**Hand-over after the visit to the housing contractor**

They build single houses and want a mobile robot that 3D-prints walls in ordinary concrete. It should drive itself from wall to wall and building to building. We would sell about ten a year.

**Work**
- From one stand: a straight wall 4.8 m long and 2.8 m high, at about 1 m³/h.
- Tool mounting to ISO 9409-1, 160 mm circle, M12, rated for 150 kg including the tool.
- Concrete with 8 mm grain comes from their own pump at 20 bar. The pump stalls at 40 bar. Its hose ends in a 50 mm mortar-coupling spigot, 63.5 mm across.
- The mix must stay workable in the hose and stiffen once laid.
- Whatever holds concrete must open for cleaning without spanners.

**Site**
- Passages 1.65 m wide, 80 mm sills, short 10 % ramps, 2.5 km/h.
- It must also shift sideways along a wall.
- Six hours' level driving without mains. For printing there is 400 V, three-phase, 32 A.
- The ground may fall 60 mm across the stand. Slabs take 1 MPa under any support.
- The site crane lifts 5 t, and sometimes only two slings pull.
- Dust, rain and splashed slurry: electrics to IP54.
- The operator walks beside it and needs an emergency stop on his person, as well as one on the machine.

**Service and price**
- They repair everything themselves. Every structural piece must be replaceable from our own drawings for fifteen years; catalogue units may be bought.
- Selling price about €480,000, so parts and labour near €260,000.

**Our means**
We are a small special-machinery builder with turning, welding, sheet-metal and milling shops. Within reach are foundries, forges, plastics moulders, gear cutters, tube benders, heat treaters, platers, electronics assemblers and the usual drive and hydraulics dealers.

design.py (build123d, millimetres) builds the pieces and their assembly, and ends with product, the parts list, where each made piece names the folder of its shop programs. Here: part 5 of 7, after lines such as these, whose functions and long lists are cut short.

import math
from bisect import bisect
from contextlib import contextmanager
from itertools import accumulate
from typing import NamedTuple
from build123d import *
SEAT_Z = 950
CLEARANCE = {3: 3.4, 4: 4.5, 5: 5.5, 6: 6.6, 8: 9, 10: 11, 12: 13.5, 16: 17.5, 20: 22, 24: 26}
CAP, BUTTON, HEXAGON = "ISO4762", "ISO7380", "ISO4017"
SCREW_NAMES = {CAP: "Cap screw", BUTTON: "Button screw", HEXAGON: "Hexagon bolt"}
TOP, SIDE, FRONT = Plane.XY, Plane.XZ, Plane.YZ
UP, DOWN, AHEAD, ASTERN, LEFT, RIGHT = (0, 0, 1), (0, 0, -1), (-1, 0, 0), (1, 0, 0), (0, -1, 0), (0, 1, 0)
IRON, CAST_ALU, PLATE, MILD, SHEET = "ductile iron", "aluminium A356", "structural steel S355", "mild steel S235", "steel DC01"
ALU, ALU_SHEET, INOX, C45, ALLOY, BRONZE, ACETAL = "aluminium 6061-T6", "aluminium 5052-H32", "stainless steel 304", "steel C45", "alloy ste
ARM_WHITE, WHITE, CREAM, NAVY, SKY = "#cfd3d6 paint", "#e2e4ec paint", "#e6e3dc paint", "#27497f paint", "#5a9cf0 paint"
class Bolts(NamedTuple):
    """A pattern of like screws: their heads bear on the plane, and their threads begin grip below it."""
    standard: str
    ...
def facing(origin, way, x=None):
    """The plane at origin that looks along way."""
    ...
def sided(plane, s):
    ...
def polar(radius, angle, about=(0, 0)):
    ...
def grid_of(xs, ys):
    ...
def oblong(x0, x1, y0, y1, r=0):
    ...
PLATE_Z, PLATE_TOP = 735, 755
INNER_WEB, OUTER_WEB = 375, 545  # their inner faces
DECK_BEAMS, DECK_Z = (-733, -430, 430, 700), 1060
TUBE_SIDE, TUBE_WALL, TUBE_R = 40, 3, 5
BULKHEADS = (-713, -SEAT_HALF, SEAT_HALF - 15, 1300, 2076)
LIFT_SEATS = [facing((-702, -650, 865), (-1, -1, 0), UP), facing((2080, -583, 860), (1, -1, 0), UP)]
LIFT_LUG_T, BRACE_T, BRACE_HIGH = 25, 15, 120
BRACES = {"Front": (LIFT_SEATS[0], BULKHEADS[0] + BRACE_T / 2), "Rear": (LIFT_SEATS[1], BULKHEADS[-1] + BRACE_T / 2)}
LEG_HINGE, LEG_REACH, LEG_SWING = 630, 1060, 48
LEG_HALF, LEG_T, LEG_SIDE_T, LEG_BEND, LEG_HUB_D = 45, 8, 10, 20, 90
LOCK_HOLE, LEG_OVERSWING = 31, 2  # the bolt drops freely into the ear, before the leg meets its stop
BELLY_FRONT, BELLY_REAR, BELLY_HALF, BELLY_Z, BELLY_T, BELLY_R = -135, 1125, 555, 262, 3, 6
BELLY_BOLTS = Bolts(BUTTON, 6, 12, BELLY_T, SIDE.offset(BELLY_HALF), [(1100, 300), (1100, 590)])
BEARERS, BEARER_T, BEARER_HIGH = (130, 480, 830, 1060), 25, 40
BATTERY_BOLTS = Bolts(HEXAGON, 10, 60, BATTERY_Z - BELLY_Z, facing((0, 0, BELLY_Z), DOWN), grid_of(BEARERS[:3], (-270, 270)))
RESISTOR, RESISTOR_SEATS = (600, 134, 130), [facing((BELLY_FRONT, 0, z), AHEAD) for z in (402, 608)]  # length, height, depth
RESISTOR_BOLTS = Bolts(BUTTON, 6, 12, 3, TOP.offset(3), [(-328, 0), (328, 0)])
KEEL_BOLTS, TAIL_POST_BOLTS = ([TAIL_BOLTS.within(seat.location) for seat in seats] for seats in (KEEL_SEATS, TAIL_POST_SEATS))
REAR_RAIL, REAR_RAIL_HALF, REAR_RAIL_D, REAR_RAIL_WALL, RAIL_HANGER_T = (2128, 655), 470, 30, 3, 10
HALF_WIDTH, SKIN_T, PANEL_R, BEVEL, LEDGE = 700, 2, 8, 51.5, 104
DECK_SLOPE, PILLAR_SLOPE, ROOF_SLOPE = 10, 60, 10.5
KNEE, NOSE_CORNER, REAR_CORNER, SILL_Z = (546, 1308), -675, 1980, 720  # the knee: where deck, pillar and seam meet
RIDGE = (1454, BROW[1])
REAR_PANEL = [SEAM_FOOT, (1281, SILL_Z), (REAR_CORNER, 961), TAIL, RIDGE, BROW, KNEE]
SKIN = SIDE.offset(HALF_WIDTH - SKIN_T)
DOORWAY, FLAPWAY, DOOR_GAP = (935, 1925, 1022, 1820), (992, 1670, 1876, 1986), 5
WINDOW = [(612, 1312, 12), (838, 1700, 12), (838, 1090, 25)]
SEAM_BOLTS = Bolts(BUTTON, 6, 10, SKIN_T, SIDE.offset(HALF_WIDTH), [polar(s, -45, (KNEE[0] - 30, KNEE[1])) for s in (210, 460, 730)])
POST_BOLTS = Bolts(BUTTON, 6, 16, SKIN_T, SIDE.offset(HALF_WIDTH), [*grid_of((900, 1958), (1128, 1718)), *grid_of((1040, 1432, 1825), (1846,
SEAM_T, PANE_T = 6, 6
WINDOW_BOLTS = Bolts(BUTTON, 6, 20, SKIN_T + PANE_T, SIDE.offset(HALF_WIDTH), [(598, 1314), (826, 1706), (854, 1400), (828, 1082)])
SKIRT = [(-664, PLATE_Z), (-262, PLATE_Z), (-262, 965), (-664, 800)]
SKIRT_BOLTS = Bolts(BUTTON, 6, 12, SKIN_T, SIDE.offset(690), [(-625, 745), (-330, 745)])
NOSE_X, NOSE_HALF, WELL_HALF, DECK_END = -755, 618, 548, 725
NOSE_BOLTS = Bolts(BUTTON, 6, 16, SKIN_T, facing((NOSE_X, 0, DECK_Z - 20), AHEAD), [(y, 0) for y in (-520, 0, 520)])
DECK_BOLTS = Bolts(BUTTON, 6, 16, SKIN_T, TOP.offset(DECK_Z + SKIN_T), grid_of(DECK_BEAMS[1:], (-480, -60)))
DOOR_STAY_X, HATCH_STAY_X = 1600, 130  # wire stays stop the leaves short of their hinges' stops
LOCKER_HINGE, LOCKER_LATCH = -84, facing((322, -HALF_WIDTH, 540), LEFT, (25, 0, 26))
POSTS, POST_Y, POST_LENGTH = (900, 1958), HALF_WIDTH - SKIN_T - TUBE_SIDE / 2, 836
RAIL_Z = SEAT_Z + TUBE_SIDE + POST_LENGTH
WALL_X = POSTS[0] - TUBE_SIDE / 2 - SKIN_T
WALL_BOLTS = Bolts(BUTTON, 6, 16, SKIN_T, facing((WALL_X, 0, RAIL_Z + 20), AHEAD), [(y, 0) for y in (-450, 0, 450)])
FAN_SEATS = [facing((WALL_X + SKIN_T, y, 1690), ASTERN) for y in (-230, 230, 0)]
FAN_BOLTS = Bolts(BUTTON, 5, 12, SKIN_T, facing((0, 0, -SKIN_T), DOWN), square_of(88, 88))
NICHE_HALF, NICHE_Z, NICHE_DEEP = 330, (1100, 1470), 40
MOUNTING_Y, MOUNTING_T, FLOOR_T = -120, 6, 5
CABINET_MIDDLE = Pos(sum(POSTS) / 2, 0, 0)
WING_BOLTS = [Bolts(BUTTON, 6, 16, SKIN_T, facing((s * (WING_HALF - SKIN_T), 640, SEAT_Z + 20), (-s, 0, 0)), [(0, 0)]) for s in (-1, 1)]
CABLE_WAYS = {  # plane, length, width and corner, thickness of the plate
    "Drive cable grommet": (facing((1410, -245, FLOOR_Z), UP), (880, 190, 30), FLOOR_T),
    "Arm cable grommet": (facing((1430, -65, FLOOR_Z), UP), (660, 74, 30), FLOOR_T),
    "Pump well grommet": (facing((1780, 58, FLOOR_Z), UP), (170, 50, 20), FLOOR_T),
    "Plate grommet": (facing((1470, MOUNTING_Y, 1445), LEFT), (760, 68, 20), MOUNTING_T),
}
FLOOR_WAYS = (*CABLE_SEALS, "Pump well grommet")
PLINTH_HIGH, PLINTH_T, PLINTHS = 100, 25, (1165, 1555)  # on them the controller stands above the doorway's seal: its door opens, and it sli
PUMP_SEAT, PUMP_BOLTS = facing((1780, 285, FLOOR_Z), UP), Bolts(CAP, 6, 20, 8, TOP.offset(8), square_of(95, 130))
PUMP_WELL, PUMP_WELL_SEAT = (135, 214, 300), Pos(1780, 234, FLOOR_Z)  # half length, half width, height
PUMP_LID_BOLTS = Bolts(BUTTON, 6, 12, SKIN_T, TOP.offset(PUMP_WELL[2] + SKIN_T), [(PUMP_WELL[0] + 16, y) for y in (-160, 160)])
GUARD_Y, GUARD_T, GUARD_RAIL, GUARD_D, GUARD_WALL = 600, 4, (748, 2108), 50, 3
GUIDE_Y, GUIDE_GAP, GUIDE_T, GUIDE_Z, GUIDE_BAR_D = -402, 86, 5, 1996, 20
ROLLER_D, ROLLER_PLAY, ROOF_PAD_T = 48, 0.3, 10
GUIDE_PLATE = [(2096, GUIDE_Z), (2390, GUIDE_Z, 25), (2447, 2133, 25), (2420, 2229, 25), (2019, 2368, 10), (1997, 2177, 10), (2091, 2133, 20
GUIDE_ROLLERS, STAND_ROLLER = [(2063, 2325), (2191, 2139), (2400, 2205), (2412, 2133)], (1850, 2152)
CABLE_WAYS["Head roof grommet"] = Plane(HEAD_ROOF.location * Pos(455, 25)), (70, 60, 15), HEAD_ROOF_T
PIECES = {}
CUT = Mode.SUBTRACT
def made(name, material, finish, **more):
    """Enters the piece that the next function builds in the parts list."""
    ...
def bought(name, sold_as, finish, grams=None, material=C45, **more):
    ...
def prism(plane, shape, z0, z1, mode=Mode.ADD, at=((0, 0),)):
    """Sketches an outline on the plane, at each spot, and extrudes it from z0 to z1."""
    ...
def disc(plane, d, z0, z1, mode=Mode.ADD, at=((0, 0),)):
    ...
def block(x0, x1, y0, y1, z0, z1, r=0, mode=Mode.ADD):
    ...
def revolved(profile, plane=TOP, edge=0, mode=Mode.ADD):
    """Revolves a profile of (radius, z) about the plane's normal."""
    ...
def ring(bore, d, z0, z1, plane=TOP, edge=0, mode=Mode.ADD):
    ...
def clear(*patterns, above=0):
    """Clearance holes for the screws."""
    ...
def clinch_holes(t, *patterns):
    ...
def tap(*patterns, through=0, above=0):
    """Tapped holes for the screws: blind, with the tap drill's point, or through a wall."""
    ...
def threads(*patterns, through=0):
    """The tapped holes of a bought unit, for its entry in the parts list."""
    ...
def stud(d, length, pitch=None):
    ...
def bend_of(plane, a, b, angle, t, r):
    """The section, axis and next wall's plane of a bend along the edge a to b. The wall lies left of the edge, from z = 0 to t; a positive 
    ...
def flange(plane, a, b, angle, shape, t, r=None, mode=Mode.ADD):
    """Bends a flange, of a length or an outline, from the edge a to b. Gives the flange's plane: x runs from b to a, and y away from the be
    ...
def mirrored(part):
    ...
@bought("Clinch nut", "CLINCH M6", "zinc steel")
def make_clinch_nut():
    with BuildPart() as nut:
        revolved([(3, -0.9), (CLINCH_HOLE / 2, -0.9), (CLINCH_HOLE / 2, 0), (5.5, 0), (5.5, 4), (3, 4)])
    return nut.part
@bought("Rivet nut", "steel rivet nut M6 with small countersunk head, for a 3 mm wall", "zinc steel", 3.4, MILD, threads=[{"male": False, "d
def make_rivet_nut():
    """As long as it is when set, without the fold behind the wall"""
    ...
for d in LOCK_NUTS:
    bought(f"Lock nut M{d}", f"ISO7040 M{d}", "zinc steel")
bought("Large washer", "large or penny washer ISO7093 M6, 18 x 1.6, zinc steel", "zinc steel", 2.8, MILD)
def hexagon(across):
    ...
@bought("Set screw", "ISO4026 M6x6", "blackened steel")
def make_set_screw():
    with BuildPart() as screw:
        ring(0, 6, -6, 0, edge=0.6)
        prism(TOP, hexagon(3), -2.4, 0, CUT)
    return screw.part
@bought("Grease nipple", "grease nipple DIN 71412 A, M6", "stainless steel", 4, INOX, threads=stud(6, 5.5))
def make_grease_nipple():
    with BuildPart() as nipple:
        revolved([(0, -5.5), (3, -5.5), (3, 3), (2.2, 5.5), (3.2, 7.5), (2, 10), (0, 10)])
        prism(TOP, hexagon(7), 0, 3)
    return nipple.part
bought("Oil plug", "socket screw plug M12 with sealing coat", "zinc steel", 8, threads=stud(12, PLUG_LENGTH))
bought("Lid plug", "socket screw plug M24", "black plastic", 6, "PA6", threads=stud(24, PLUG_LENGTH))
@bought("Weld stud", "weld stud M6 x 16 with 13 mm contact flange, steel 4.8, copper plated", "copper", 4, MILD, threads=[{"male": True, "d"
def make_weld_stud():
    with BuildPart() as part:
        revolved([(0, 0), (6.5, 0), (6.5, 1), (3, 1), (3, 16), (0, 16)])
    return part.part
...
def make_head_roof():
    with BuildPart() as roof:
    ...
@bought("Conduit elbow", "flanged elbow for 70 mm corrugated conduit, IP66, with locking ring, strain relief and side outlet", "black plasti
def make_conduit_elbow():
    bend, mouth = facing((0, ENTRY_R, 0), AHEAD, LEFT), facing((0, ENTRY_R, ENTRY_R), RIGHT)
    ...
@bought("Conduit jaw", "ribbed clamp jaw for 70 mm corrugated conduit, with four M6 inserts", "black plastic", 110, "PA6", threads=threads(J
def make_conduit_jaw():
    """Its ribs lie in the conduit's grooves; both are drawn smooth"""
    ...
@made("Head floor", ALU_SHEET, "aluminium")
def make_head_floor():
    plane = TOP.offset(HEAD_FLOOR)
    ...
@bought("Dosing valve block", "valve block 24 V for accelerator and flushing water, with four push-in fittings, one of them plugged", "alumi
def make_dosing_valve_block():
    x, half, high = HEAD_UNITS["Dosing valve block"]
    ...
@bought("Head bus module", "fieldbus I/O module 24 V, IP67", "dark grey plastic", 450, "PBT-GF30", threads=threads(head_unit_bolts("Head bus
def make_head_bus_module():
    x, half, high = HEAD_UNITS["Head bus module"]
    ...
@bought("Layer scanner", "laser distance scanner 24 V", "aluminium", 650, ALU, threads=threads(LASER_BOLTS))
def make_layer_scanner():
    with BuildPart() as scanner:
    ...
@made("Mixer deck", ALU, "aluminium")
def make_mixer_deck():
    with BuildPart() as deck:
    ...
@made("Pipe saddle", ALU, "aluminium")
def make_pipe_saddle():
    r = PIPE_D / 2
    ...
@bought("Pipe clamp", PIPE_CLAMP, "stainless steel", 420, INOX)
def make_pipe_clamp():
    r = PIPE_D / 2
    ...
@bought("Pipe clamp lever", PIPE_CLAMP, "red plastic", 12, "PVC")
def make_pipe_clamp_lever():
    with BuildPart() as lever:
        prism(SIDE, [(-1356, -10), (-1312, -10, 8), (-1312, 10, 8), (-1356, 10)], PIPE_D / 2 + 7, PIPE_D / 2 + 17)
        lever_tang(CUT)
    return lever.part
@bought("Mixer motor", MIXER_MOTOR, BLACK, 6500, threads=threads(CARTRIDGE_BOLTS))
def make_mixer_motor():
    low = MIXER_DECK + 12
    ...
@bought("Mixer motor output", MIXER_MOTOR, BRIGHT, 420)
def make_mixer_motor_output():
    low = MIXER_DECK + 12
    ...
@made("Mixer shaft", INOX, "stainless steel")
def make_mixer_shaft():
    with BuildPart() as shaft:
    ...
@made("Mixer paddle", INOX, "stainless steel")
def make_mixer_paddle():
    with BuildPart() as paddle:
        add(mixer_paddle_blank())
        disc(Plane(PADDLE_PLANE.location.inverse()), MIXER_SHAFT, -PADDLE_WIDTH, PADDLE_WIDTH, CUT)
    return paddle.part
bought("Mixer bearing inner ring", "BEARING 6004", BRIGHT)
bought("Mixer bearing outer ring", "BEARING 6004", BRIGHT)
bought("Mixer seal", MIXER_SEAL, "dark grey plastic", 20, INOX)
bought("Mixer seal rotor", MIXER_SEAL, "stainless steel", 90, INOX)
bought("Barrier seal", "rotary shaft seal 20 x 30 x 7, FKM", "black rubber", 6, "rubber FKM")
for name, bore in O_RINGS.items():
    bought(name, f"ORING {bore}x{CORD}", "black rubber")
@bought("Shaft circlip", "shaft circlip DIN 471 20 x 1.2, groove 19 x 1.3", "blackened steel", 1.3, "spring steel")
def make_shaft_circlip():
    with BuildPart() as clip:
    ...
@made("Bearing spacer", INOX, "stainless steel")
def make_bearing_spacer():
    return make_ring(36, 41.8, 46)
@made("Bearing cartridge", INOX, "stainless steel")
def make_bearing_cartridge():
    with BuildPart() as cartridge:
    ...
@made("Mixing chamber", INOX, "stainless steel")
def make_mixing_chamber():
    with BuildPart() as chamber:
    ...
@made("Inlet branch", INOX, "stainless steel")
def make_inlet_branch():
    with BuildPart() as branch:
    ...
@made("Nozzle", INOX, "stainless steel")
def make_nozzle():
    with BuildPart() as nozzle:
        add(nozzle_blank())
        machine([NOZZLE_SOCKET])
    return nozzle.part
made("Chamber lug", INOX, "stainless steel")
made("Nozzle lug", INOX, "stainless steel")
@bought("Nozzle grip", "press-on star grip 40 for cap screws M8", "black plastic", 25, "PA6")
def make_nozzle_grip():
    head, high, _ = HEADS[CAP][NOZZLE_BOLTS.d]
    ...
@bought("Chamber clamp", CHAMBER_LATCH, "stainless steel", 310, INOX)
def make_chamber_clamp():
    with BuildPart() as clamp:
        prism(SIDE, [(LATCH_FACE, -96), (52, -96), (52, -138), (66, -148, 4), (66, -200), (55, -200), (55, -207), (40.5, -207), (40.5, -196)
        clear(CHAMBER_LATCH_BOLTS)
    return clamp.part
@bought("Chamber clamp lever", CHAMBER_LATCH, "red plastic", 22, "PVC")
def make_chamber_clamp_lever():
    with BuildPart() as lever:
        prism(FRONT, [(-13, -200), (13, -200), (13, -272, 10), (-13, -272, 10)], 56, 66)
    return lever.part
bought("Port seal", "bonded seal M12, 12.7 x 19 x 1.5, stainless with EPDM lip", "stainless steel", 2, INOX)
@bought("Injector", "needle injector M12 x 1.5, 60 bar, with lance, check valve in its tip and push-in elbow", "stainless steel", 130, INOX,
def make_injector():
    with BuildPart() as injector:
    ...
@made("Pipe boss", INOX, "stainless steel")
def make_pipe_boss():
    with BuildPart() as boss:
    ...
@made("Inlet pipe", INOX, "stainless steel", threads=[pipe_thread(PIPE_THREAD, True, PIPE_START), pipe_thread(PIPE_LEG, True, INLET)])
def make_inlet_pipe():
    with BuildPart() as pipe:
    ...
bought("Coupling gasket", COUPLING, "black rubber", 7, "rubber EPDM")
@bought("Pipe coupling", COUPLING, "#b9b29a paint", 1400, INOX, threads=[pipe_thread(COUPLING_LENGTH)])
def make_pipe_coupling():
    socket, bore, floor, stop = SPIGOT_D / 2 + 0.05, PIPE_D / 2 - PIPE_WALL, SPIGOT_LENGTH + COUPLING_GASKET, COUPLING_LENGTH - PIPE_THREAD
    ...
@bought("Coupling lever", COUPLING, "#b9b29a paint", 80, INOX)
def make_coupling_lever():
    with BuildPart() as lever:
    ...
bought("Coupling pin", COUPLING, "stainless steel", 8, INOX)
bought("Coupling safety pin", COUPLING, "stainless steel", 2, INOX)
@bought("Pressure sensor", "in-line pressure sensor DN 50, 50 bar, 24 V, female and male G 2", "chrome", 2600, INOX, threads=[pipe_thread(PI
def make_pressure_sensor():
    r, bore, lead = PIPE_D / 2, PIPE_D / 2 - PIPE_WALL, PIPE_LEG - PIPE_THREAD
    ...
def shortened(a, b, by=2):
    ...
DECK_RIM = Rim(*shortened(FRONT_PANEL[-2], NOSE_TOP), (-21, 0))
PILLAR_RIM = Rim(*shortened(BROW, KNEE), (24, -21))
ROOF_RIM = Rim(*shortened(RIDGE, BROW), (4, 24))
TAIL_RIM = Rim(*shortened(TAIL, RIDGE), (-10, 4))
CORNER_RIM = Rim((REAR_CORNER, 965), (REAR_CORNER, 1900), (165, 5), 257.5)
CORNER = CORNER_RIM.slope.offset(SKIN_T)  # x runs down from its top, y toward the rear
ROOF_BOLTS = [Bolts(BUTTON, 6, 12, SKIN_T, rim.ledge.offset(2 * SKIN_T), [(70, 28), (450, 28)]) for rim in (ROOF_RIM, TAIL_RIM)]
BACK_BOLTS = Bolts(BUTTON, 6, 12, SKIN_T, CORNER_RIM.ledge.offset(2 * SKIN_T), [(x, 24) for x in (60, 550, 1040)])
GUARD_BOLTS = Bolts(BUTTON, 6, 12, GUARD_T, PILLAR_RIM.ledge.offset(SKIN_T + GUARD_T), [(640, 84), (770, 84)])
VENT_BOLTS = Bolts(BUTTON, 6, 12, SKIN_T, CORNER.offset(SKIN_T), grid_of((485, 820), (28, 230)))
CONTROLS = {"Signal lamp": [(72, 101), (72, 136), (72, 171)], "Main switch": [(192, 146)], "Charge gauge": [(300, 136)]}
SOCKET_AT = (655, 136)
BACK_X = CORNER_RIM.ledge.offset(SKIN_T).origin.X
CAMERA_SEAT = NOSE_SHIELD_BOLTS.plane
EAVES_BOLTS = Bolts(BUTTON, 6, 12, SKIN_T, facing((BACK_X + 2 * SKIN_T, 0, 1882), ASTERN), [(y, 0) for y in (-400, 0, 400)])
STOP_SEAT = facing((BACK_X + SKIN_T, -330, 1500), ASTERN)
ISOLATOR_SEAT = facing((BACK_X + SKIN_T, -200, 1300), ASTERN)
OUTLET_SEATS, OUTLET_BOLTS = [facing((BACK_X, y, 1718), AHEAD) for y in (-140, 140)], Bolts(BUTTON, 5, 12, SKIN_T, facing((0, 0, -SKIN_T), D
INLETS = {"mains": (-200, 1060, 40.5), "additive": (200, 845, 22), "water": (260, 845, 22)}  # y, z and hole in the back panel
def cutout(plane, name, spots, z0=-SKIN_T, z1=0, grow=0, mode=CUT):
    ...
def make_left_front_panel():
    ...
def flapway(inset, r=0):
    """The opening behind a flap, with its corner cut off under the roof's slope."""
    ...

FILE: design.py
def rear_panel(controls):
    with BuildPart() as panel:
        prism(SKIN, REAR_PANEL, 0, SKIN_T)
        for opening in (oblong(*DOORWAY, 4), WINDOW, flapway(0, 4)):
            prism(SKIN, opening, 0, SKIN_T, CUT)
        PILLAR_RIM.fold(LEDGE)
        ROOF_RIM.fold(45)
        TAIL_RIM.fold(45)
        high = CORNER_RIM.length
        CORNER_RIM.fold(42, [(0, 0), (high, 0), (high + 118, 84), (high + 165, 106), *CORNER_RIM.crest, (-32, 62)])
        disc(LIFT_SEATS[1], 82, 0, 30, CUT)
        clear(POST_BOLTS, WINDOW_BOLTS)
        clinch_holes(SKIN_T, *ROOF_BOLTS, BACK_BOLTS, GUARD_BOLTS)
        if controls:
            for name, spots in CONTROLS.items():
                cutout(CORNER, name, spots)
            prism(CORNER, oblong(495, 812, 56, 208, 10), -SKIN_T, 0, CUT)
            clinch_holes(SKIN_T, VENT_BOLTS)
    return panel.part


@made("Left rear panel", SHEET, WHITE)
def make_left_rear_panel():
    return rear_panel(True)


@made("Right rear panel", SHEET, WHITE)
def make_right_rear_panel():
    return mirrored(rear_panel(False))


@made("Right front panel", SHEET, WHITE)
def make_right_front_panel():
    return mirrored(make_left_front_panel())


@made("Right locker", SHEET, SKY)
def make_right_locker():
    return mirrored(make_left_locker())


@made("Seam strip", MILD, WHITE)
def make_seam_strip():
    with BuildPart() as strip:
        prism(SKIN, [polar(s, -45, (KNEE[0] + dx, KNEE[1])) for s, dx in ((150, -55), (800, -55), (755, 8), (105, 8))], -SEAM_T, 0)
        tap(SEAM_BOLTS, through=SEAM_T)
    return strip.part


@made("Window pane", "acrylic", "#b4bfd2 plastic")
def make_window_pane():
    with BuildPart() as pane:
        prism(SKIN, [(578, 1312, 8), (828, 1738, 8), (868, 1738, 8), (868, 1062, 8), (826, 1062, 8)], -PANE_T, 0)
        disc(SKIN, 7.5, -PANE_T, 0, CUT, WINDOW_BOLTS.spots)  # room to grow in the sun
    return pane.part


@made("Vent plate", SHEET, WHITE)
def make_vent_plate():
    with BuildPart() as plate:
        block(435, 860, 4, 254, 0, SKIN_T, 3)
        for k, half in ((1, 40), (2, 48), (3, 58)):
            prism(TOP, oblong(-4, 4, -half, half, 3), 0, SKIN_T, CUT, [(SOCKET_AT[0] + s * 48 * k, SOCKET_AT[1]) for s in (-1, 1)])
        cutout(TOP.offset(SKIN_T), "Service socket", [SOCKET_AT])
        clear(VENT_BOLTS.within(CORNER.location.inverse()))
    return plate.part


CONTROL_HEADS = {"Signal lamp": [(0, 0), (9, 0), (9, 3), (5, 7), (0, 7)], "Main switch": [(0, 0), (18, 0), (18, 6), (10, 10), (10, 34), (18, 38), (18, 54, 5), (0, 54)], "Emergency stop": [(0, 0), (15, 0), (15, 12), (10, 14), (10, 20), (20, 22), (20, 36, 8), (0, 38)],
                 "Mains isolator": [(0, 0), (34, 0), (34, 8), (24, 10), (22, 34, 4), (0, 34)]}
bought("Signal lamp", "snap-in LED indicator 24 V, 12 mm", "grey plastic", 6, "PC")
bought("Main switch", "snap-in key switch 48 V with knob, 22 mm", "black plastic", 60, "PA6")
bought("Mains isolator", "snap-in isolator switch 400 V 32 A, IP65, for a padlock", "red plastic", 220, "PA6-GF30 V0")
bought("Charge gauge", "snap-in battery gauge 48 V", "black plastic", 70, "PC")
bought("Service socket", "snap-in socket for Ethernet, pendant and the concrete pump's remote control", "black plastic", 90, "PA6")
bought("Nose camera", "snap-in camera 24 V, IP67", "black plastic", 60, "PC")
bought("Nose sensor", "snap-in ultrasonic obstacle sensor 24 V, IP67", "black plastic", 50, "PBT-GF30")
bought("Hood display", "snap-in levelling display 24 V, IP67", "black plastic", 180, "PC")
bought("Emergency stop", "snap-in emergency stop 22 mm, twist release, 2 NC", "red plastic", 50, "PA6")


def make_control(name):
    with BuildPart() as control:
        cutout(TOP, name, [(0, 0)], -30, 0, -0.1, Mode.ADD)
        cutout(TOP, name, [(0, 0)], -SKIN_T - 2, -SKIN_T, 0.4, Mode.ADD)  # the barb
        if name in CONTROL_HEADS:
            revolved(CONTROL_HEADS[name])
        else:
            cutout(TOP, name, [(0, 0)], 0, 3, 3, Mode.ADD)
    return control.part


@made("Skirt", SHEET, SKY)
def make_skirt():
    with BuildPart() as skirt:
        prism(SIDE, SKIRT, 688, 690)
        clear(SKIRT_BOLTS)
    return skirt.part


WELL_Y = -DECK_RIM.ledge.from_local_coords((0, LEDGE)).Y  # inner edge of ledge and pillar


def under(rim, x):
    """Height of a ledge's underside at x."""
    return rim.ledge.origin.Z + (x - rim.ledge.origin.X) * rim.ledge.x_dir.Z / rim.ledge.x_dir.X


@made("Left deck", SHEET, WHITE)
def make_left_deck():
    floor, edge, x0, x1 = TOP.offset(DECK_Z), -WELL_Y, -670, 510
    with BuildPart() as deck:
        prism(floor, [(x0, -0.5), (x0, edge), (x1, edge), (x1, edge + 8), (DECK_END, edge + 8), (DECK_END, -0.5)], 0, SKIN_T)
        flange(floor, (x0, edge), (x1, edge), 90, [(0, 0), (x1 - x0, 0), *[(x1 - x, under(DECK_RIM, x) - DECK_Z - 2 * SKIN_T) for x in (x0, x1)]], SKIN_T)
        disc(floor, 656, 0, SKIN_T, CUT)
        clear(DECK_BOLTS)
    return deck.part


@made("Right deck", SHEET, WHITE)
def make_right_deck():
    return mirrored(make_left_deck())


NOSE_FACE = facing((NOSE_X + SKIN_T, 0, 0), AHEAD, LEFT)
LAMP_SEATS = [facing((NOSE_X + SKIN_T, y, 996), ASTERN) for y in (-180, 180)]
LAMP_BOLTS = Bolts(BUTTON, 5, 10, SKIN_T, facing((0, 0, -SKIN_T), DOWN), [(-160, 0), (160, 0)])
NOSE_BROW, NOSE_RISE, HOOD_DEEP = 1081, 80, 215
NOSE_BEND, HOOD_BEND = ((NOSE_HALF, NOSE_BROW), (-NOSE_HALF, NOSE_BROW), -53), ((NOSE_HALF + WELL_HALF, NOSE_RISE), (NOSE_HALF - WELL_HALF, NOSE_RISE), DECK_SLOPE - 37)
HOOD = bend_of(bend_of(NOSE_FACE, *NOSE_BEND, SKIN_T, PANEL_R)[2], *HOOD_BEND, SKIN_T, PANEL_R)[2]
NOSE_CONTROLS = [*[("Nose sensor", facing((NOSE_X, y, 915), AHEAD)) for y in (-500, 500)], ("Hood display", Plane(HOOD.location * Pos(WELL_HALF, 70, SKIN_T)))]


@made("Nose panel", SHEET, WHITE)
def make_nose_panel():
    half, top, rise, deep = NOSE_HALF, NOSE_BROW, NOSE_RISE, HOOD_DEEP
    with BuildPart() as panel:
        prism(NOSE_FACE, [(-half, 784), (-404, 784), (-404, 945, 8), (404, 945, 8), (404, 784), (half, 784), (half, top), (-half, top)], 0, SKIN_T)
        bevel = flange(NOSE_FACE, *NOSE_BEND, [(0, 0), (2 * half, 0), (2 * half + 30, rise), (-30, rise)], SKIN_T, PANEL_R)
        hood = flange(bevel, *HOOD_BEND, deep, SKIN_T, PANEL_R)
        flange(hood, (2 * WELL_HALF, deep), (0, deep), -60, 134, SKIN_T, PANEL_R)
        for seat in LAMP_SEATS:
            prism(seat, oblong(-148, 148, -10, 10, 6), -SKIN_T, 0, CUT)
            clear(LAMP_BOLTS.within(seat.location))
        for name, seat in NOSE_CONTROLS:
            cutout(seat, name, [(0, 0)])
        clear(NOSE_BOLTS)
    return panel.part


@bought("Nose lamp", "LED light bar 24 V 10 W", "grey plastic", 260, "PC", threads=threads(LAMP_BOLTS))
def make_nose_lamp():
    with BuildPart() as lamp:
        block(-170, 170, -16, 16, 0, 22, 4)
        block(-147, 147, -9, 9, -3, 0, 6)
        tap(LAMP_BOLTS)
    return lamp.part


@made("Nose shield", SHEET, SKY)
def make_nose_shield():
    face = facing((NOSE_SHIELD_BOLTS.plane.origin.X + SKIN_T, 0, 0), AHEAD, LEFT)
    with BuildPart() as shield:
        prism(face, oblong(-400, 400, 793, 924), 0, SKIN_T)
        flange(face, (396, 924), (-396, 924), -68, 66, SKIN_T, PANEL_R)
        chin = flange(face, (-396, 793), (396, 793), -50, [(0, 0), (792, 0), (636, 95), (156, 95)], SKIN_T, PANEL_R)
        flange(chin, (636, 95), (156, 95), 42, [(0, 0), (480, 0), (480, 260, 20), (360, 430, 20), (120, 430, 20), (0, 260, 20)], SKIN_T, PANEL_R)
        flange(face, (400, 796), (400, 922), -90, [(0, 0), (126, 0), (136, 62), (-24, 62)], SKIN_T)
        flange(face, (-400, 922), (-400, 796), -90, [(0, 0), (126, 0), (150, 62), (-10, 62)], SKIN_T)
        clear(NOSE_SHIELD_BOLTS)
        cutout(CAMERA_SEAT, "Nose camera", [(0, 0)])
    return shield.part


@made("Cabinet front", SHEET, WHITE)
def make_cabinet_front():
    face, edge, low, top = facing((WALL_X + SKIN_T, 0, 0), AHEAD, LEFT), WELL_Y - 2 * SKIN_T - 0.5, DECK_Z + 7, 1966
    reach, knee = WALL_X - 520, 1345 - low
    with BuildPart() as wall:
        prism(face, oblong(-edge, edge, low, top), 0, SKIN_T)
        flange(face, (-edge, top), (-edge, low), 90, [(0, 0), (top - low, 0), (knee, reach), (0, reach)], SKIN_T)
        flange(face, (edge, low), (edge, top), 90, [(0, 0), (top - low, 0), (top - low, reach), (top - low - knee, reach)], SKIN_T)
        flange(face, (6 - edge, low), (edge - 6, low), 90, WALL_X - DECK_END + 5, SKIN_T)
        for seat, rows in zip(FAN_SEATS, (4, 4, 2)):
            prism(seat, oblong(-75, 75, -5, 5, 4), -SKIN_T, 0, CUT, [(0, 18 * k) for k in range(-rows, rows + 1)])
            clear(FAN_BOLTS.within(seat.location))
        prism(face, oblong(-NICHE_HALF, NICHE_HALF, *NICHE_Z, 4), 0, SKIN_T, CUT)
        clear(WALL_BOLTS)
    return wall.part


@made("Cabinet niche", SHEET, WHITE)
def make_cabinet_niche():
    face = facing((WALL_X + 2 * SKIN_T + NICHE_DEEP, 0, 0), AHEAD, LEFT)
    corners = [p[:2] for p in oblong(SKIN_T - NICHE_HALF, NICHE_HALF - SKIN_T, NICHE_Z[0] + SKIN_T, NICHE_Z[1] - SKIN_T)]
    with BuildPart() as niche:
        prism(face, corners, 0, SKIN_T)
        for a, b in zip(corners, [*corners[1:], corners[0]]):
            flange(face, *shortened(a, b), 90, NICHE_DEEP - SKIN_T, SKIN_T)
    return niche.part


@bought("Cabinet fan", "filter fan IP54 24 V 20 W, 200 mm, with louvres, mat and gasket", "grey plastic", 900, "ABS V0", threads=threads(FAN_BOLTS))
def make_cabinet_fan():
    with BuildPart() as fan:
        block(-100, 100, -100, 100, 0, 60, 8)
        block(-79, 79, -79, 79, 0, 30, mode=CUT)
        prism(FRONT, [(-10, 2), (-8, 2), (10, 20), (8, 20)], -80, 80, at=[(17 * k, 0) for k in range(-4, 5)])  # louvres; the mat lies behind them
        ring(70, 180, 30, 60, mode=CUT)
        for turn in (45, 135):
            prism(TOP.rotated((0, 0, turn)), oblong(-95, 95, -5, 5), 52, 60)
        tap(FAN_BOLTS)
    return fan.part


ROOF_Z = ROOF_RIM.ledge.offset(SKIN_T).origin.Z
ROOF_KINK = TAIL_RIM.ledge.offset(SKIN_T).origin.X - (ROOF_Z - TAIL_RIM.ledge.offset(SKIN_T).origin.Z) / math.tan(math.radians(ROOF_SLOPE)) - PANEL_R * math.tan(math.radians(ROOF_SLOPE / 2))
ROOF_HALF = 652
ROOF_TAIL = Plane(bend_of(TOP.offset(ROOF_Z), (ROOF_KINK, -1), (ROOF_KINK, 0), -ROOF_SLOPE, SKIN_T, PANEL_R)[2].location * Pos(0, 0, SKIN_T) * Rot(0, 0, 90))  # on the slope, x down it
SOLE_BOLTS = Bolts(BUTTON, 8, 20, GUIDE_T + SKIN_T, ROOF_TAIL.offset(GUIDE_T), grid_of((260, 685), (GUIDE_Y - 76, GUIDE_Y + 76)))


ANTENNA_SEAT, ANTENNA_STUD, ANTENNA_PITCH = facing((1400, -175, ROOF_Z + SKIN_T), UP), 16, 1.5
ANTENNA = "low dome antenna 2.4 GHz, IP67, with gasket, stud M16 x 1.5, locknut and coaxial socket"


@bought("Antenna", ANTENNA, "black plastic", 90, "ASA", threads=stud(ANTENNA_STUD, 14, ANTENNA_PITCH))
def make_antenna():
    with BuildPart() as antenna:
        revolved([(0, -14), (ANTENNA_STUD / 2, -14), (ANTENNA_STUD / 2, 0), (26, 0), (26, 6), (21, 42, 14), (0, 42)], edge=0.8)
    return antenna.part


@bought("Antenna locknut", ANTENNA, "nickel", 8, "brass C360", threads=[{"male": False, "d": ANTENNA_STUD, "pitch": ANTENNA_PITCH, "from": (0, 0, 0), "to": (0, 0, -5)}])
def make_antenna_locknut():
    with BuildPart() as nut:
        prism(TOP, hexagon(22), -5, 0)
        disc(TOP, ANTENNA_STUD, -5, 0, CUT)
    return nut.part

@made("Roof", SHEET, NAVY)
def make_roof():
    plane, front = TOP.offset(ROOF_Z), 927.5
    length = (BACK_X + SKIN_T - PANEL_R - ROOF_KINK) / math.cos(math.radians(ROOF_SLOPE))
    with BuildPart() as roof:
        prism(plane, oblong(front, ROOF_KINK, -ROOF_HALF, ROOF_HALF), 0, SKIN_T)
        tail = flange(plane, (ROOF_KINK, -ROOF_HALF), (ROOF_KINK, ROOF_HALF), -ROOF_SLOPE, [(0, 0), (2 * ROOF_HALF, 0), (2 * ROOF_HALF, length - 148), (2 * ROOF_HALF - 145, length), (145, length), (0, length - 148)], SKIN_T, PANEL_R)
        flange(tail, (2 * ROOF_HALF - 145, length), (145, length), ROOF_SLOPE - 90, 32, SKIN_T, PANEL_R)
        flange(plane, (front, WELL_HALF - 4), (front, 4 - WELL_HALF), -PILLAR_SLOPE, 82, SKIN_T, PANEL_R)
        clear(EAVES_BOLTS, *[bolts.sided(s) for bolts in ROOF_BOLTS for s in (-1, 1)])
        clear(SOLE_BOLTS)
        disc(ANTENNA_SEAT, ANTENNA_STUD + 0.5, -SKIN_T, 0, CUT)
    return roof.part


@made("Back panel", SHEET, WHITE)
def make_back_panel():
    with BuildPart() as panel:
        prism(FRONT, oblong(-506, 506, 800, 1900, 4), BACK_X, BACK_X + SKIN_T)
        prism(FRONT, oblong(-120, 120, -4, 4, 3), BACK_X, BACK_X + SKIN_T, CUT, grid_of((-140, 140), range(1640, 1820, 26)))  # air outlet
        for y, z, d in INLETS.values():
            disc(FRONT, d, BACK_X, BACK_X + SKIN_T, CUT, [(y, z)])
        cutout(STOP_SEAT, "Emergency stop", [(0, 0)])
        cutout(ISOLATOR_SEAT, "Mains isolator", [(0, 0)])
        clear(*[OUTLET_BOLTS.within(seat.location) for seat in OUTLET_SEATS])
        clear(BACK_BOLTS, BACK_BOLTS.sided(1))
        clinch_holes(SKIN_T, EAVES_BOLTS)
    return panel.part


@bought("Outlet filter", "outlet filter IP54 with louvres and mat, 270 x 210", "grey plastic", 380, "ABS V0", threads=threads(OUTLET_BOLTS))
def make_outlet_filter():
    with BuildPart() as outlet:
        block(-135, 135, -105, 105, 0, 24, 6)
        block(-124, 124, -85, 85, 0, 24, mode=CUT)
        prism(FRONT, [(8, 2), (10, 2), (-8, 20), (-10, 20)], -125, 125, at=[(17 * k, 0) for k in range(-4, 5)])
        tap(OUTLET_BOLTS)
    return outlet.part


@bought("Vent mat", "filter mat 118 x 132 x 10, with adhesive rim", "black rubber", 5, "foam")
def make_vent_mat():
    with BuildPart() as mat:
        block(-59, 59, -66, 66, -10, 0, 6)
    return mat.part


GLAND = "nickel-plated cable gland M40 x 1.5 with locknut, for 19 to 28 mm"


@bought("Mains gland", GLAND, "nickel", 215, "brass C360", threads=[{"male": True, "d": 40, "pitch": 1.5, "from": (0, 0, 0), "to": (0, 0, -9)}])
def make_mains_gland():
    with BuildPart() as gland:
        revolved([(0, -9), (20, -9), (20, 20), (21.6, 20), (21.6, 36, 6), (0, 36)])
        prism(TOP, hexagon(45), 0, 8.6)
        prism(TOP, hexagon(45), 9.6, 23)
        disc(TOP, 28, -9, 36, CUT)
    return gland.part


@bought("Gland locknut", GLAND, "nickel", 19, "brass C360", threads=[{"male": False, "d": 40, "pitch": 1.5, "from": (0, 0, 0), "to": (0, 0, -5)}])
def make_gland_locknut():
    with BuildPart() as nut:
        prism(TOP, hexagon(46), -5, 0)
        disc(TOP, 40, -5, 0, CUT)
    return nut.part


@bought("Hose grommet", "grommet for a 22 hole", "black rubber", 5, "rubber EPDM")
def make_hose_grommet():
    r = INLETS["water"][2] / 2 - 3
    with BuildPart() as grommet:
        revolved([(r, -3), (r + 4, -3), (r + 4, 0), (r + 3, 0), (r + 3, SKIN_T), (r + 7, SKIN_T), (r + 7, 6), (r, 6)])
    return grommet.part


# ---------------------------------------------------------------- Doors
DOOR_SWING, HINGE_RISE = 100, 5.5
DOOR_WIDTH, DOOR_HALF = DOORWAY[1] - DOORWAY[0], (DOORWAY[3] - DOORWAY[2]) / 2
DOOR_SEAT = facing((DOORWAY[1], -HALF_WIDTH, DOORWAY[2] + DOOR_HALF), LEFT, AHEAD)
FLAP_SEAT = facing((1230, -HALF_WIDTH, FLAPWAY[3]), LEFT, DOWN)
HATCH_SEAT = facing((LOCKER_HINGE, -HALF_WIDTH, 550), LEFT)
DOOR_LATCHES = [Plane(DOOR_SEAT.location * Pos(DOOR_WIDTH - 95, y)) for y in (-237, 237)]
FLAP_LATCH = facing((1336, -HALF_WIDTH, 1924), LEFT, DOWN)
DOOR_FRAME_DEEP, DOOR_FRAME_LIP, DOOR_SEAL_WIDTH = 23, 16, 10  # the frame is a gutter behind the door's gap, open at its corners
FLAP_FRAME_DEEP, FLAP_FRAME_LIP, FLAP_SEAL_WIDTH = 16, 9, 5  # the same behind the flap's gap, with its corners welded up
BULB_SQUEEZE = 1.2
STIFFENER_BOLTS = [Bolts(BUTTON, 6, 10, SKIN_T, TOP, [(102, y), (791, y)]) for y in (-295, 295)]
LATCHES = {"Door": (40, 87, DOOR_FRAME_DEEP + 2.5, 20), "Flap": (31, 45, FLAP_FRAME_DEEP + 2.5, 19), "Hatch": (40, 88, 2.5, 15)}  # half width of the dish; reach, depth and stroke of the bolt
HINGES = {1: "Hinge", -1: "Left-hand hinge"}  # by the way that the pin points along y

for kind in LATCHES:
    bought(f"{kind} latch", f"snap-in paddle latch with lock, bolt reach {LATCHES[kind][1]}", "black plastic", 130, "PA6")
    bought(f"{kind} latch bolt", PIECES[f"{kind} latch"]["bought"], "zinc steel", LATCHES[kind][1] // 2)


def latch_cutout(kind, seat):
    half = LATCHES[kind][0] - 4
    prism(seat, oblong(-half, half, -57, 57, 4), -SKIN_T, 0, CUT)


def make_latch(kind):
    half, _, deep, stroke = LATCHES[kind]
    with BuildPart() as latch:
        block(-half, half, -61, 61, 0, 3, 7)
        block(4.1 - half, half - 4.1, -56.9, 56.9, -max(24, deep + 8), 0, 4)
        block(-15, 15, -57.5, 57.5, -SKIN_T - 3, -SKIN_T)  # the barbs
        block(9 - half, -2, -50, 50, -16, 3, 4, CUT)
        block(2, half - 9, -48, 48, 3, 5, 3)  # the paddle
        block(16 - stroke, half, -10.05, 10.05, -deep - 4.05, 0.05 - deep, mode=CUT)
    return latch.part


def make_latch_bolt(kind):
    _, reach, deep, _ = LATCHES[kind]
    with BuildPart() as bolt:
        block(16, reach, -10, 10, -deep - 4, -deep)
    return bolt.part


def hinge_half(s):
    """The barrel lies along y; s = -1 is the frame's half, with the pin."""
    axis = facing((0, 0, 0), (0, s, 0))
    with BuildPart() as half:
        disc(axis, 10, 0.05, 30)
        prism(axis, oblong(3 * s, 14 * s, HINGE_RISE * s, (HINGE_RISE - 3) * s), 0.05, 30)
        disc(facing((0, 0, 0), RIGHT), 5 + 0.05 * (s > 0), -1, 22 + s, Mode.ADD if s < 0 else CUT)
        if s < 0:
            opened = SIDE.rotated((0, -DOOR_SWING, 0))
            prism(opened, oblong(3, 14, 3 - HINGE_RISE, 0), 0.05, 12)
            prism(opened, oblong(8, 14, 3 - HINGE_RISE, 0), -12, 12)
    return half.part


for hand, name in HINGES.items():
    for part, grams in (("pin", 25), ("eye", 20)):
        bought(f"{name} {part} half", f"weld-on hinge 10 x 60, {'right' if hand > 0 else 'left'}-hand, with stop at 100 degrees", "zinc steel", grams, MILD)


def make_hinge_pin_half():
    return hinge_half(-1)


def make_hinge_eye_half():
    return hinge_half(1)


@made("Cabinet door", SHEET, WHITE)
def make_cabinet_door():
    face, x0, x1, half = TOP.offset(-SKIN_T), DOOR_GAP, DOOR_WIDTH - DOOR_GAP, DOOR_HALF - DOOR_GAP - 2 * SKIN_T
    with BuildPart() as door:
        prism(face, oblong(x0, x1, -half, half), 0, SKIN_T)
        flange(face, (x0, -half), (x1, -half), -90, 16, SKIN_T)
        flange(face, (x1, half), (x0, half), -90, 16, SKIN_T)
        for seat in DOOR_LATCHES:
            latch_cutout("Door", Plane(DOOR_SEAT.location.inverse() * seat.location))
        clear(*STIFFENER_BOLTS)
    return door.part


@made("Door stiffener", MILD, WHITE)
def make_door_stiffener():
    (x0, y), (x1, _) = STIFFENER_BOLTS[0].spots
    with BuildPart() as bar:
        block(x0 - 20, x1 + 20, -12, 12, -SKIN_T - 8, -SKIN_T, 3)
        tap(STIFFENER_BOLTS[0].within(Pos(0, -y)), through=8)
    return bar.part


def doorway(inset, r=0):
    return oblong(inset, DOOR_WIDTH - inset, inset - DOOR_HALF, DOOR_HALF - inset, r)


@made("Door frame", SHEET, WHITE)
def make_door_frame():
    face, corners = TOP.offset(-DOOR_FRAME_DEEP), [p[:2] for p in doorway(0)]
    with BuildPart() as frame:
        prism(face, corners, 0, SKIN_T)
        prism(face, doorway(DOOR_FRAME_LIP, 30), 0, SKIN_T, CUT)
        for a, b in zip(corners, [*corners[1:], corners[0]]):
            flange(face, *shortened(a, b), 90, DOOR_FRAME_DEEP - 3 * SKIN_T, SKIN_T)
    return frame.part


@bought("Door seal", "clip-on door seal with hollow bulb, 3400 long", "black rubber", 420, "rubber EPDM")
def make_door_seal():
    back = -DOOR_FRAME_DEEP
    with BuildPart() as seal:
        for grow, z0, z1 in ((5, back - 2, back), (0, back, BULB_SQUEEZE - SKIN_T), (1, back + SKIN_T, back + SKIN_T + 3)):
            prism(TOP, doorway(DOOR_FRAME_LIP - grow, 30 + grow), z0, z1)
        prism(TOP, doorway(DOOR_FRAME_LIP + DOOR_SEAL_WIDTH, 30 - DOOR_SEAL_WIDTH), back - 2, 0, CUT)
    return seal.part


@made("Stop tab", SHEET, WHITE)
def make_stop_tab():
    with BuildPart() as tab:
        block(-16, 8, -30, 30, -2 * SKIN_T, -SKIN_T, 3)
    return tab.part


@made("Cabinet flap", SHEET, WHITE)
def make_cabinet_flap():
    x0, x1, z0, z1 = FLAPWAY
    with BuildPart() as flap:
        prism(SKIN, [(x0 + 2, z0 + 2, 3), (x1 - 2, z0 + 2, 3), (x1 - 2, z1 - 43, 3), (RIDGE[0], z1 - DOOR_GAP), (x0 + 2, z1 - DOOR_GAP, 3)], 0, SKIN_T)
        latch_cutout("Flap", FLAP_LATCH)
    return flap.part


@made("Left flap frame", SHEET, WHITE)
def make_left_flap_frame():
    face, corners = SKIN.offset(SKIN_T - FLAP_FRAME_DEEP), [p[:2] for p in flapway(0)]
    with BuildPart() as frame:
        prism(face, corners, 0, SKIN_T)
        prism(face, flapway(FLAP_FRAME_LIP, 15), 0, SKIN_T, CUT)
        for a, b in zip(corners, [*corners[1:], corners[0]]):
            flange(face, *shortened(a, b), 90, FLAP_FRAME_DEEP - 3 * SKIN_T, SKIN_T)
    return frame.part


@made("Right flap frame", SHEET, WHITE)
def make_right_flap_frame():
    return mirrored(make_left_flap_frame())


FLAP_SEAL = "clip-on flap seal with hollow bulb, 1450 long"


@bought("Left flap seal", FLAP_SEAL, "black rubber", 110, "rubber EPDM")
def make_left_flap_seal():
    back = -FLAP_FRAME_DEEP
    with BuildPart() as seal:
        for grow, z0, z1 in ((5, back - 2, back), (0, back, BULB_SQUEEZE - SKIN_T), (1, back + SKIN_T, back + SKIN_T + 3)):
            prism(SKIN.offset(SKIN_T), flapway(FLAP_FRAME_LIP - grow, 15 + grow), z0, z1)
        prism(SKIN.offset(SKIN_T), flapway(FLAP_FRAME_LIP + FLAP_SEAL_WIDTH, 15 - FLAP_SEAL_WIDTH), back - 2, 0, CUT)
    return seal.part


@bought("Right flap seal", FLAP_SEAL, "black rubber", 110, "rubber EPDM")
def make_right_flap_seal():
    return mirrored(make_left_flap_seal())


@made("Left hatch", SHEET, SKY)
def make_left_hatch():
    upright, a, b, sloping = locker_way(3)
    with BuildPart() as hatch:
        prism(SKIN, upright, 0, SKIN_T)
        flange(SKIN, a, b, -45, sloping, SKIN_T)
        latch_cutout("Hatch", LOCKER_LATCH)
    return hatch.part


@made("Right hatch", SHEET, SKY)
def make_right_hatch():
    return mirrored(make_left_hatch())


# ---------------------------------------------------------------- Guard rail and hose guides
@made("Left guard bracket", MILD, CREAM)
def make_left_guard_bracket():
    foot = PILLAR_RIM.ledge.offset(SKIN_T)
    edge = -foot.origin.Y - GUARD_Y + GUARD_T + 2
    with BuildPart() as bracket:
        prism(foot, oblong(610, 800, edge, LEDGE - 2), 0, GUARD_T)
        wall = flange(foot, (610, edge), (800, edge), 90, [(0, 0), (190, 0), (190, 25), (40, 215, 20), (-12, 205, 20), (-72, 105, 6), (0, 25)], GUARD_T, GUARD_T + 2)
        prism(wall, [(150, 30, 8), (40, 150, 8), (34, 30, 8)], 0, GUARD_T, CUT)
        clear(GUARD_BOLTS)
    return bracket.part


@made("Right guard bracket", MILD, CREAM)
def make_right_guard_bracket():
    return mirrored(make_left_guard_bracket())


@made("Guard rail", MILD, CREAM)
def make_guard_rail():
    with BuildPart() as rail:
        ring(GUARD_D - 2 * GUARD_WALL, GUARD_D, -GUARD_Y, GUARD_Y, SIDE)
    return rail.part


def on_sole(x, above=GUIDE_T):
    """The point (x, z) on top of the guide's sole plate, or so far above the roof; x runs along the roof's slope."""
    p = ROOF_TAIL.from_local_coords((x, 0, above))
    return p.X, p.Z


def roller_bolts(spots):
    return [Bolts(BUTTON, 10, 20, GUIDE_T, facing((0, GUIDE_Y + s * (GUIDE_GAP / 2 + GUIDE_T), 0), (0, s, 0)), [(x, -s * z) for x, z in spots]) for s in (-1, 1)]


GUIDE_FOOT_BOLTS = Bolts(BUTTON, 8, 20, GUIDE_T + 4, TOP.offset(GUIDE_Z + GUIDE_T), grid_of((2120, 2215), (GUIDE_Y - 26, GUIDE_Y + 26)))


@made("Guide sole", MILD, NAVY)
def make_guide_sole():
    with BuildPart() as sole:
        prism(ROOF_TAIL, oblong(235, 712, GUIDE_Y - 90, GUIDE_Y + 90, 10), 0, GUIDE_T)
        clear(SOLE_BOLTS)
    return sole.part


@made("Roof pad", MILD, NAVY)
def make_roof_pad():
    """It lies under the roof, and takes the hose's pull down to the cabinet's frame"""
    with BuildPart() as plate:
        prism(ROOF_TAIL, oblong(242, 700, GUIDE_Y - 90, GUIDE_Y + 90, 10), -SKIN_T - ROOF_PAD_T, -SKIN_T)
        tap(SOLE_BOLTS, through=ROOF_PAD_T)
    return plate.part


@made("Roof pad rib", MILD, NAVY)
def make_roof_pad_rib():
    foot, top = RAIL_Z + TUBE_SIDE, -SKIN_T - ROOF_PAD_T
    with BuildPart() as rib:
        prism(SIDE, [(POSTS[1] - 30, foot), (POSTS[1] + 30, foot), on_sole(670, top - 15), on_sole(670, top), on_sole(270, top), on_sole(270, top - 15)], -4, 4)
    return rib.part


@made("Roller stand", MILD, NAVY)
def make_roller_stand():
    with BuildPart() as stand:
        prism(SIDE, [on_sole(250), on_sole(470), (1884, 2190, 20), (1830, 2190, 20)], 0, GUIDE_T)
        prism(SIDE, [(1760, 2022, 10), (1888, 2000, 10), (1852, 2128, 10)], 0, GUIDE_T, CUT)
        disc(SIDE, CLEARANCE[10], 0, GUIDE_T, CUT, [STAND_ROLLER])
    return stand.part


@made("Guide bracket", MILD, WHITE)
def make_guide_bracket():
    plane, x0, x1, half = TOP.offset(GUIDE_Z - 4), on_sole(530)[0], 2240, 50
    drop = [(x, GUIDE_Z - 9 - z) for x, z in (on_sole(530), on_sole(705), (x1, 1935))]
    with BuildPart() as bracket:
        prism(plane, oblong(x0, x1, GUIDE_Y - half, GUIDE_Y + half), 0, 4)
        flange(plane, (x0, GUIDE_Y - half), (x1, GUIDE_Y - half), -90, [(0, 0), (x1 - x0, 0), *[(x1 - x, y) for x, y in drop]], 4, 5)
        flange(plane, (x1, GUIDE_Y + half), (x0, GUIDE_Y + half), -90, [(x1 - x0, 0), (0, 0), *[(x - x0, y) for x, y in drop]], 4, 5)
        clear(GUIDE_FOOT_BOLTS)
    return bracket.part


@made("Guide floor", MILD, NAVY)
def make_guide_floor():
    with BuildPart() as floor:
        block(2100, 2365, GUIDE_Y - GUIDE_GAP / 2, GUIDE_Y + GUIDE_GAP / 2, GUIDE_Z, GUIDE_Z + GUIDE_T)
        clear(GUIDE_FOOT_BOLTS)
    return floor.part


@made("Guide plate", MILD, NAVY)
def make_guide_plate():
    with BuildPart() as plate:
        prism(SIDE, GUIDE_PLATE, 0, GUIDE_T)
        disc(SIDE, CLEARANCE[10], 0, GUIDE_T, CUT, GUIDE_ROLLERS)
    return plate.part


@made("Guide bar", INOX, "stainless steel")
def make_guide_bar():
    with BuildPart() as bar:
        ring(0, GUIDE_BAR_D, 0, GUIDE_GAP, edge=1)
        tap(Bolts(BUTTON, 10, 15, 0, TOP.offset(GUIDE_GAP), [(0, 0)]), Bolts(BUTTON, 10, 15, 0, facing((0, 0, 0), DOWN), [(0, 0)]))
    return bar.part


@made("Guide roller", ACETAL, "black plastic")
def make_guide_roller():
    with BuildPart() as roller:
        ring(GUIDE_BAR_D + ROLLER_PLAY, ROLLER_D, 0.5, GUIDE_GAP - 0.5, edge=1)
    return roller.part


if __name__ == "__main__":
    # Each put() places a copy on a body, and is a step of the order of assembly.
    places, bodies, joins, joints, couples, drives, stops, cables, springs, frames = {}, {"chassis": []}, [], [], [], [], [], [], [], {}
    benches, work = [[]], {}

    def on(body, frame=None):
        """What follows goes on this body, in this frame."""
        frames.setdefault(body, frame)
        work.update(body=body, frame=frames[body] if frame is None else frame)

    def point(frame, *p):
        return [round(v, 4) for v in (frame * Pos(*p)).position]

    def heading(frame, way):
        return [round(v, 7) for v in (frame * Pos(*Vector(way).normalized())).position - frame.position]

    def copy(name, at=Location(), body=None):
        """A copy in the frame at hand, or in the frame of the body named."""
        at = at.location if isinstance(at, Plane) else at
        places.setdefault(name, []).append((frames[body] if body else work["frame"]) * at)
        bodies.setdefault(body or work["body"], []).append(f"{name}-{len(places[name])}")
        return f"{name}-{len(places[name])}"

    def step(copies, way, travel, frame=None):
        frame = work["frame"] if frame is None else frame
        if isinstance(way, list):
            benches[-1].append({"put": copies, "path": [[v * Vector(move).length for v in heading(frame, move)] for move in way]})
        else:
            benches[-1].append({"put": copies, "from": heading(frame, way), "travel": travel} if benches[-1] else {"put": copies})

    def put(name, at=Location(), way=UP, travel=100, **joined):
        new = copy(name, at)
        step([new], way, travel)
        joins.extend([new, other, how] for how, others in joined.items() for other in ([others] if isinstance(others, str) else others))
        return new

    def fasten(*patterns, lift=0, sideways=0, then=None):
        """Screws come along their axes; in a tight place one by one, from further off, or from the side."""
        for bolts in patterns:
            size = f"M{bolts.d}x{bolts.length}"
            name = f"{SCREW_NAMES[bolts.standard]} {size}"
            bought(name, f"{bolts.standard} {size}", "zinc steel")
            if sideways:
                for at in bolts.places:
                    step([copy(name, at)], [bolts.plane.z_dir * (bolts.length + 8), (at.position - bolts.plane.origin).normalized() * sideways], 0)
            elif lift:
                for at in bolts.places:
                    step([copy(name, at)], [bolts.plane.z_dir * lift, *then] if then else tuple(bolts.plane.z_dir), lift)
            else:
                step([copy(name, at) for at in bolts.places], tuple(bolts.plane.z_dir), bolts.length + 2)

    def clinch(panel, t, *patterns):
        """Presses a nut into the back of the panel for each screw."""
        for bolts in patterns:
            nuts = [copy("Clinch nut", at * Pos(0, 0, -bolts.grip - t) * Rot(180, 0, 0)) for at in bolts.places]
            step(nuts, tuple(-bolts.plane.z_dir), 8)
            joins.extend([nut, panel, "press"] for nut in nuts)

    def rivet(tubes, bolts):
        """Sets a rivet nut for each screw, in the tube that lies behind it."""
        nuts = [copy("Rivet nut", at * Pos(0, 0, -bolts.grip)) for at in bolts.places]
        step(nuts, tuple(bolts.plane.z_dir), 15)
        joins.extend([nut, tube, "crimp"] for nut, tube in zip(nuts, tubes))

    def behind(name, bolts, gap=0):
        """A washer or nut on the far end of each screw."""
        step([copy(name, at * Pos(0, 0, -bolts.grip - gap) * Rot(180, 0, 0)) for at in bolts.places], tuple(-bolts.plane.z_dir), 14)

    @contextmanager
    def aside(group, way, travel=100):
        """What is put inside is built on a bench, and then goes in as one."""
        before = dict(work)
        benches.append([])
        yield
        steps = benches.pop()
        benches[-1].append({"group": group, "steps": steps})
        work.update(before)
        step(["@" + group], way, travel)

    def joint(name, parent, child, frame, axis=UP, kind="hinge", **more):
        frames.setdefault(child, frame)
        joints.append({"name": name, "type": kind, "on": parent, "moves": child, "at": point(frame, 0, 0, 0), "axis": heading(frame, axis), **more})

    def copies(name, shape):
        return [at * shape for at in places[name]]

    on("chassis", Location())

    # ------------------------------------------------------------ Frame, MAG welded
    SIDES = {-1: "left", 1: "right"}
    main_plate = put("Main plate")
    webs = [put("Inner web", Pos(0, y, 0), weld=main_plate) for y in (-INNER_WEB - 15, INNER_WEB)]
    for x in BULKHEADS:
        put("Bulkhead", Pos(x, 0, 0), travel=300, weld=[main_plate, *webs])
    hinge_ribs = []
    for s in SIDES:
        web = put("Outer web", Pos(0, s * (OUTER_WEB + 5) - 5, 0), travel=300, weld=main_plate)
        ribs = [put("Hinge rib", Pos(x, 0, 0) * Rot(0, 0, 90 - 90 * s), travel=300, weld=[main_plate, web, webs[s > 0]]) for x in (-170, 170)]
        hinge_ribs += ribs
        put("Leg stop", leg_frame(s) * Rot(0, 0, s * LEG_OVERSWING) * Pos(0, s * (LEG_HALF + 15), 0), travel=300, weld=main_plate)
        put("Hinge lug", Pos(0, s * LEG_HINGE, SEAT_Z + 24) * Rot(90 + 90 * s, 0, 0), weld=[web, *ribs])
        for end, (seat, x) in BRACES.items():
            lug = put(f"{end} lifting lug", sided(seat, s), travel=300, weld=main_plate)
            put(f"{end} lug brace", facing((x, s * (INNER_WEB + 15), PLATE_TOP + BRACE_HIGH / 2), UP if s * x > 0 else DOWN, (0, s, 0)), travel=300, weld=[main_plate, lug, webs[s > 0]])
        hanger = put("Jack hanger", Pos(0, 1105 * (s > 0), 0), DOWN, weld=main_plate)
        for x in (1828, 1972):
            put("Hanger gusset", Pos(x, 0, 0) * Rot(0, 0, 90 - 90 * s), DOWN, 300, weld=[main_plate, hanger])
    put("Arm seat", Pos(0, 0, SEAT_Z), travel=150, weld=[*webs, *hinge_ribs])
    with aside("battery tray", DOWN, 300):
        tray = put("Battery tray", weld=main_plate)
        for x in BEARERS:
            put("Battery bearer", Pos(x, 0, 0), travel=500, weld=tray)
    with aside("belly front", AHEAD, 700):
        clinch(put("Belly front", weld=tray), BELLY_T, *[RESISTOR_BOLTS.within(seat.location) for seat in RESISTOR_SEATS])
    hangers = [put("Rail hanger", Pos(0, s * (REAR_RAIL_HALF + RAIL_HANGER_T / 2), 0), ASTERN, weld=main_plate) for s in SIDES]
    put("Rear rail", Pos(REAR_RAIL[0], 0, REAR_RAIL[1]), ASTERN, weld=hangers)

    nose_beam = put("Nose beam", weld=webs)
    deck_beams = [put("Deck beam", Pos(x, 0, 0), weld=webs) for x in DECK_BEAMS[1:]]
    with aside("cabinet floor", UP):
        cabinet_floor = put("Cabinet floor", weld=webs)
        for x in PLINTHS:
            put("Controller plinth", Pos(x, 0, 0), weld=cabinet_floor)
        clinch(cabinet_floor, FLOOR_T, PUMP_BOLTS.within(PUMP_SEAT.location))
    mounting_plate = put("Mounting plate", weld=cabinet_floor)
    well = []
    for turn in (0, 180):
        with aside(f"pump well wall {len(well) + 1}", UP, 320):
            well.append(put("Pump well wall", PUMP_WELL_SEAT * Rot(0, 0, turn), weld=[cabinet_floor, *well]))
            clinch(well[-1], SKIN_T, PUMP_LID_BOLTS.within(PUMP_WELL_SEAT * Rot(0, 0, turn)))
    sills, headers, posts, rails, lugs = [], [], [], {}, {}
    for x in POSTS:
        sill = put("Cabinet sill", Pos(x, 0, 0) * Rot(0, 0, 180 * len(sills)), LEFT, 1500, weld=webs)
        uprights = [put("Cabinet post", Pos(x, s * POST_Y, 0) * Rot(0, 0, 90 + 90 * s), (0, s, 0), weld=sill) for s in SIDES]
        posts.append(uprights)
        sills.append(sill)
        headers.append(put("Cabinet header", Pos(x, 0, 0), weld=[*uprights, mounting_plate]))
    put("Cabinet apron", travel=1000, weld=[sills[0], *posts[0]])
    put("Tail floor", way=ASTERN, travel=300, weld=sills[1])
    put("Roof pad", weld=[put("Roof pad rib", Pos(0, GUIDE_Y + 45 * s, 0), weld=headers[1]) for s in SIDES])

    def terminal(name, sheet, seat, body="chassis"):
        """A welded stud with a ring lug under its nut, for an earth lead or a door's stay; the lead leaves along the seat's x."""
        on(body)
        put("Weld stud", seat, tuple(seat.z_dir), 20, weld=sheet)
        put("Ring lug", seat, tuple(seat.z_dir), 20)
        put("Lock nut M6", seat.offset(2.5), tuple(seat.z_dir), 20)
        lugs.setdefault(name, []).append([(body, seat.from_local_coords((x, 0, 4.5))) for x in (22, 45)])
        on("chassis")

    def door(name, leaf, leaf_at, jamb, seat, hinge_spread, kind, latch_seats, sealed=None):
        """Hangs a leaf on two hinges along the seat's y, and shuts it with its latches. The pins of an upright leaf point up, those of a flap at each other.
        sealed: the frame behind it, that frame's seal, and their place."""
        pivot, out, stroke = seat.location * Pos(DOOR_GAP / 2, 0, HINGE_RISE), tuple(seat.z_dir), LATCHES[kind][3]
        on(name, Location())
        catches = {f"{name} latch {k + 1}": at for k, at in enumerate(latch_seats)}
        joint(name, "chassis", name, pivot, LEFT, range=[0, DOOR_SWING], after={catch: stroke for catch in catches}, holds_by="hand")
        with aside(name, tuple(-seat.z_dir), 300):
            sheet = put(leaf, leaf_at)
            for bolts in STIFFENER_BOLTS * (kind == "Door"):
                put("Door stiffener", seat.location * Pos(0, bolts.spots[0][1]), tuple(-seat.z_dir))
                fasten(bolts.within(seat.location))
            for catch, at in catches.items():
                joint(catch, name, catch, at.location, AHEAD, "slide", range=[0, stroke])
                if not sealed:
                    put(f"{kind} latch", at, out, 50, snap=sheet)
                    step([copy(f"{kind} latch bolt", body=catch)], tuple(at.x_dir), 120)
        for k in SIDES:
            hinge, at = HINGES[round(seat.y_dir.Z) or -k], pivot * Pos(0, k * hinge_spread)
            fixed, moving = copy(f"{hinge} pin half", at, "chassis"), copy(f"{hinge} eye half", at)
            step([fixed, moving], out, 50)
            joins.extend([[fixed, jamb, "weld"], [moving, sheet, "weld"]])
        on("chassis")
        if sealed:
            gutter, seal, place = sealed
            put(seal, place, tuple(-seat.z_dir), 300, snap=put(gutter, place, tuple(-seat.z_dir), 300, weld=jamb))
            on(name)
            for catch, at in catches.items():  # when all welding is done
                put(f"{kind} latch", at, out, 50, snap=sheet)
                step([copy(f"{kind} latch bolt", body=catch)], [at.x_dir * 30, seat.z_dir * -300], 0)
            on("chassis")

    for s, side in SIDES.items():
        rails[s] = put("Cabinet rail", Pos(0, s * POST_Y, RAIL_Z + 20) * Rot(90 + 90 * s, 0, 0), weld=headers)
        terminal(f"{side} door earth", posts[1][s > 0], facing((POSTS[1], s * (POST_Y - TUBE_SIDE / 2), 1220), (0, -s, 0), AHEAD))
        terminal(f"{side} door stay", rails[s], facing((DOOR_STAY_X, s * (POST_Y - 8), RAIL_Z), DOWN, AHEAD))
        terminal(f"{side} hatch stay", main_plate, facing((HATCH_STAY_X, s * 660, PLATE_Z), DOWN, AHEAD))
        walls = [put("Locker front", Pos(BELLY_FRONT + 3, 0, 0) * Rot(0, 0, 90 - 90 * s), (0, s, 0), 200, weld=tray), put("Locker roof", Pos(0, 2 * BELLY_HALF * (s > 0), 0) * LOCKER_SLOPE.location * Rot(90 + 90 * s, 0, 0), (0, s, 0), 200, weld=tray)]
        with aside(f"{side} locker", (0, s, 0), 200):
            locker = put(f"{side.title()} locker", weld=walls)
            door(f"{side} hatch", f"{side.title()} hatch", Location(), locker, sided(HATCH_SEAT, s), 90, "Hatch", [sided(LOCKER_LATCH, s)])
            put("Stop tab", sided(LOCKER_LATCH, s).location * Pos(80, 110 * s), (0, -s, 0), 300, weld=locker)
            terminal(f"{side} hatch stay", f"{side.title()} hatch-1", facing((HATCH_STAY_X, s * (HALF_WIDTH - SKIN_T), 690), (0, -s, 0), DOWN), f"{side} hatch")
    terminal("earth", mounting_plate, facing((1900, MOUNTING_Y, 1440), LEFT, UP))

    # After painting
    rivet([nose_beam] * 3, NOSE_BOLTS)
    rivet(headers[:1] * 3, WALL_BOLTS)
    for s in SIDES:
        for sill, bolts in zip(sills[::s], WING_BOLTS):
            rivet([sill], bolts.within(CABINET_MIDDLE * Rot(0, 0, 90 - 90 * s)))
        rivet([beam for beam in deck_beams for _ in range(2)], DECK_BOLTS.sided(s))
        rivet([pair[s > 0] for pair in posts for _ in range(2)] + [rails[s]] * 3, POST_BOLTS.sided(s))
    for name in (*FLOOR_WAYS, "Plate grommet"):
        plane = CABLE_WAYS[name][0]
        put(name, plane, tuple(plane.z_dir), 20, snap=cabinet_floor if name in FLOOR_WAYS else mounting_plate)

    # ------------------------------------------------------------ Battery, jacks, outriggers and wheels
    on("chassis")
    for seat in RESISTOR_SEATS:
        put("Braking resistor", seat, AHEAD, 700)
        fasten(RESISTOR_BOLTS.within(seat.location))
    put("Battery", way=[(1060, 0, 0), (0, 0, -BEARER_HIGH), (1200, 0, 0)])  # on a pallet truck, under the rear rail
    fasten(BATTERY_BOLTS)
    with aside("belly lid", [(60, 0, 0), (0, 0, -500)]):
        clinch(put("Belly lid"), BELLY_T, BELLY_BOLTS, BELLY_BOLTS.sided(1), *KEEL_BOLTS)
    fasten(BELLY_BOLTS, BELLY_BOLTS.sided(1))
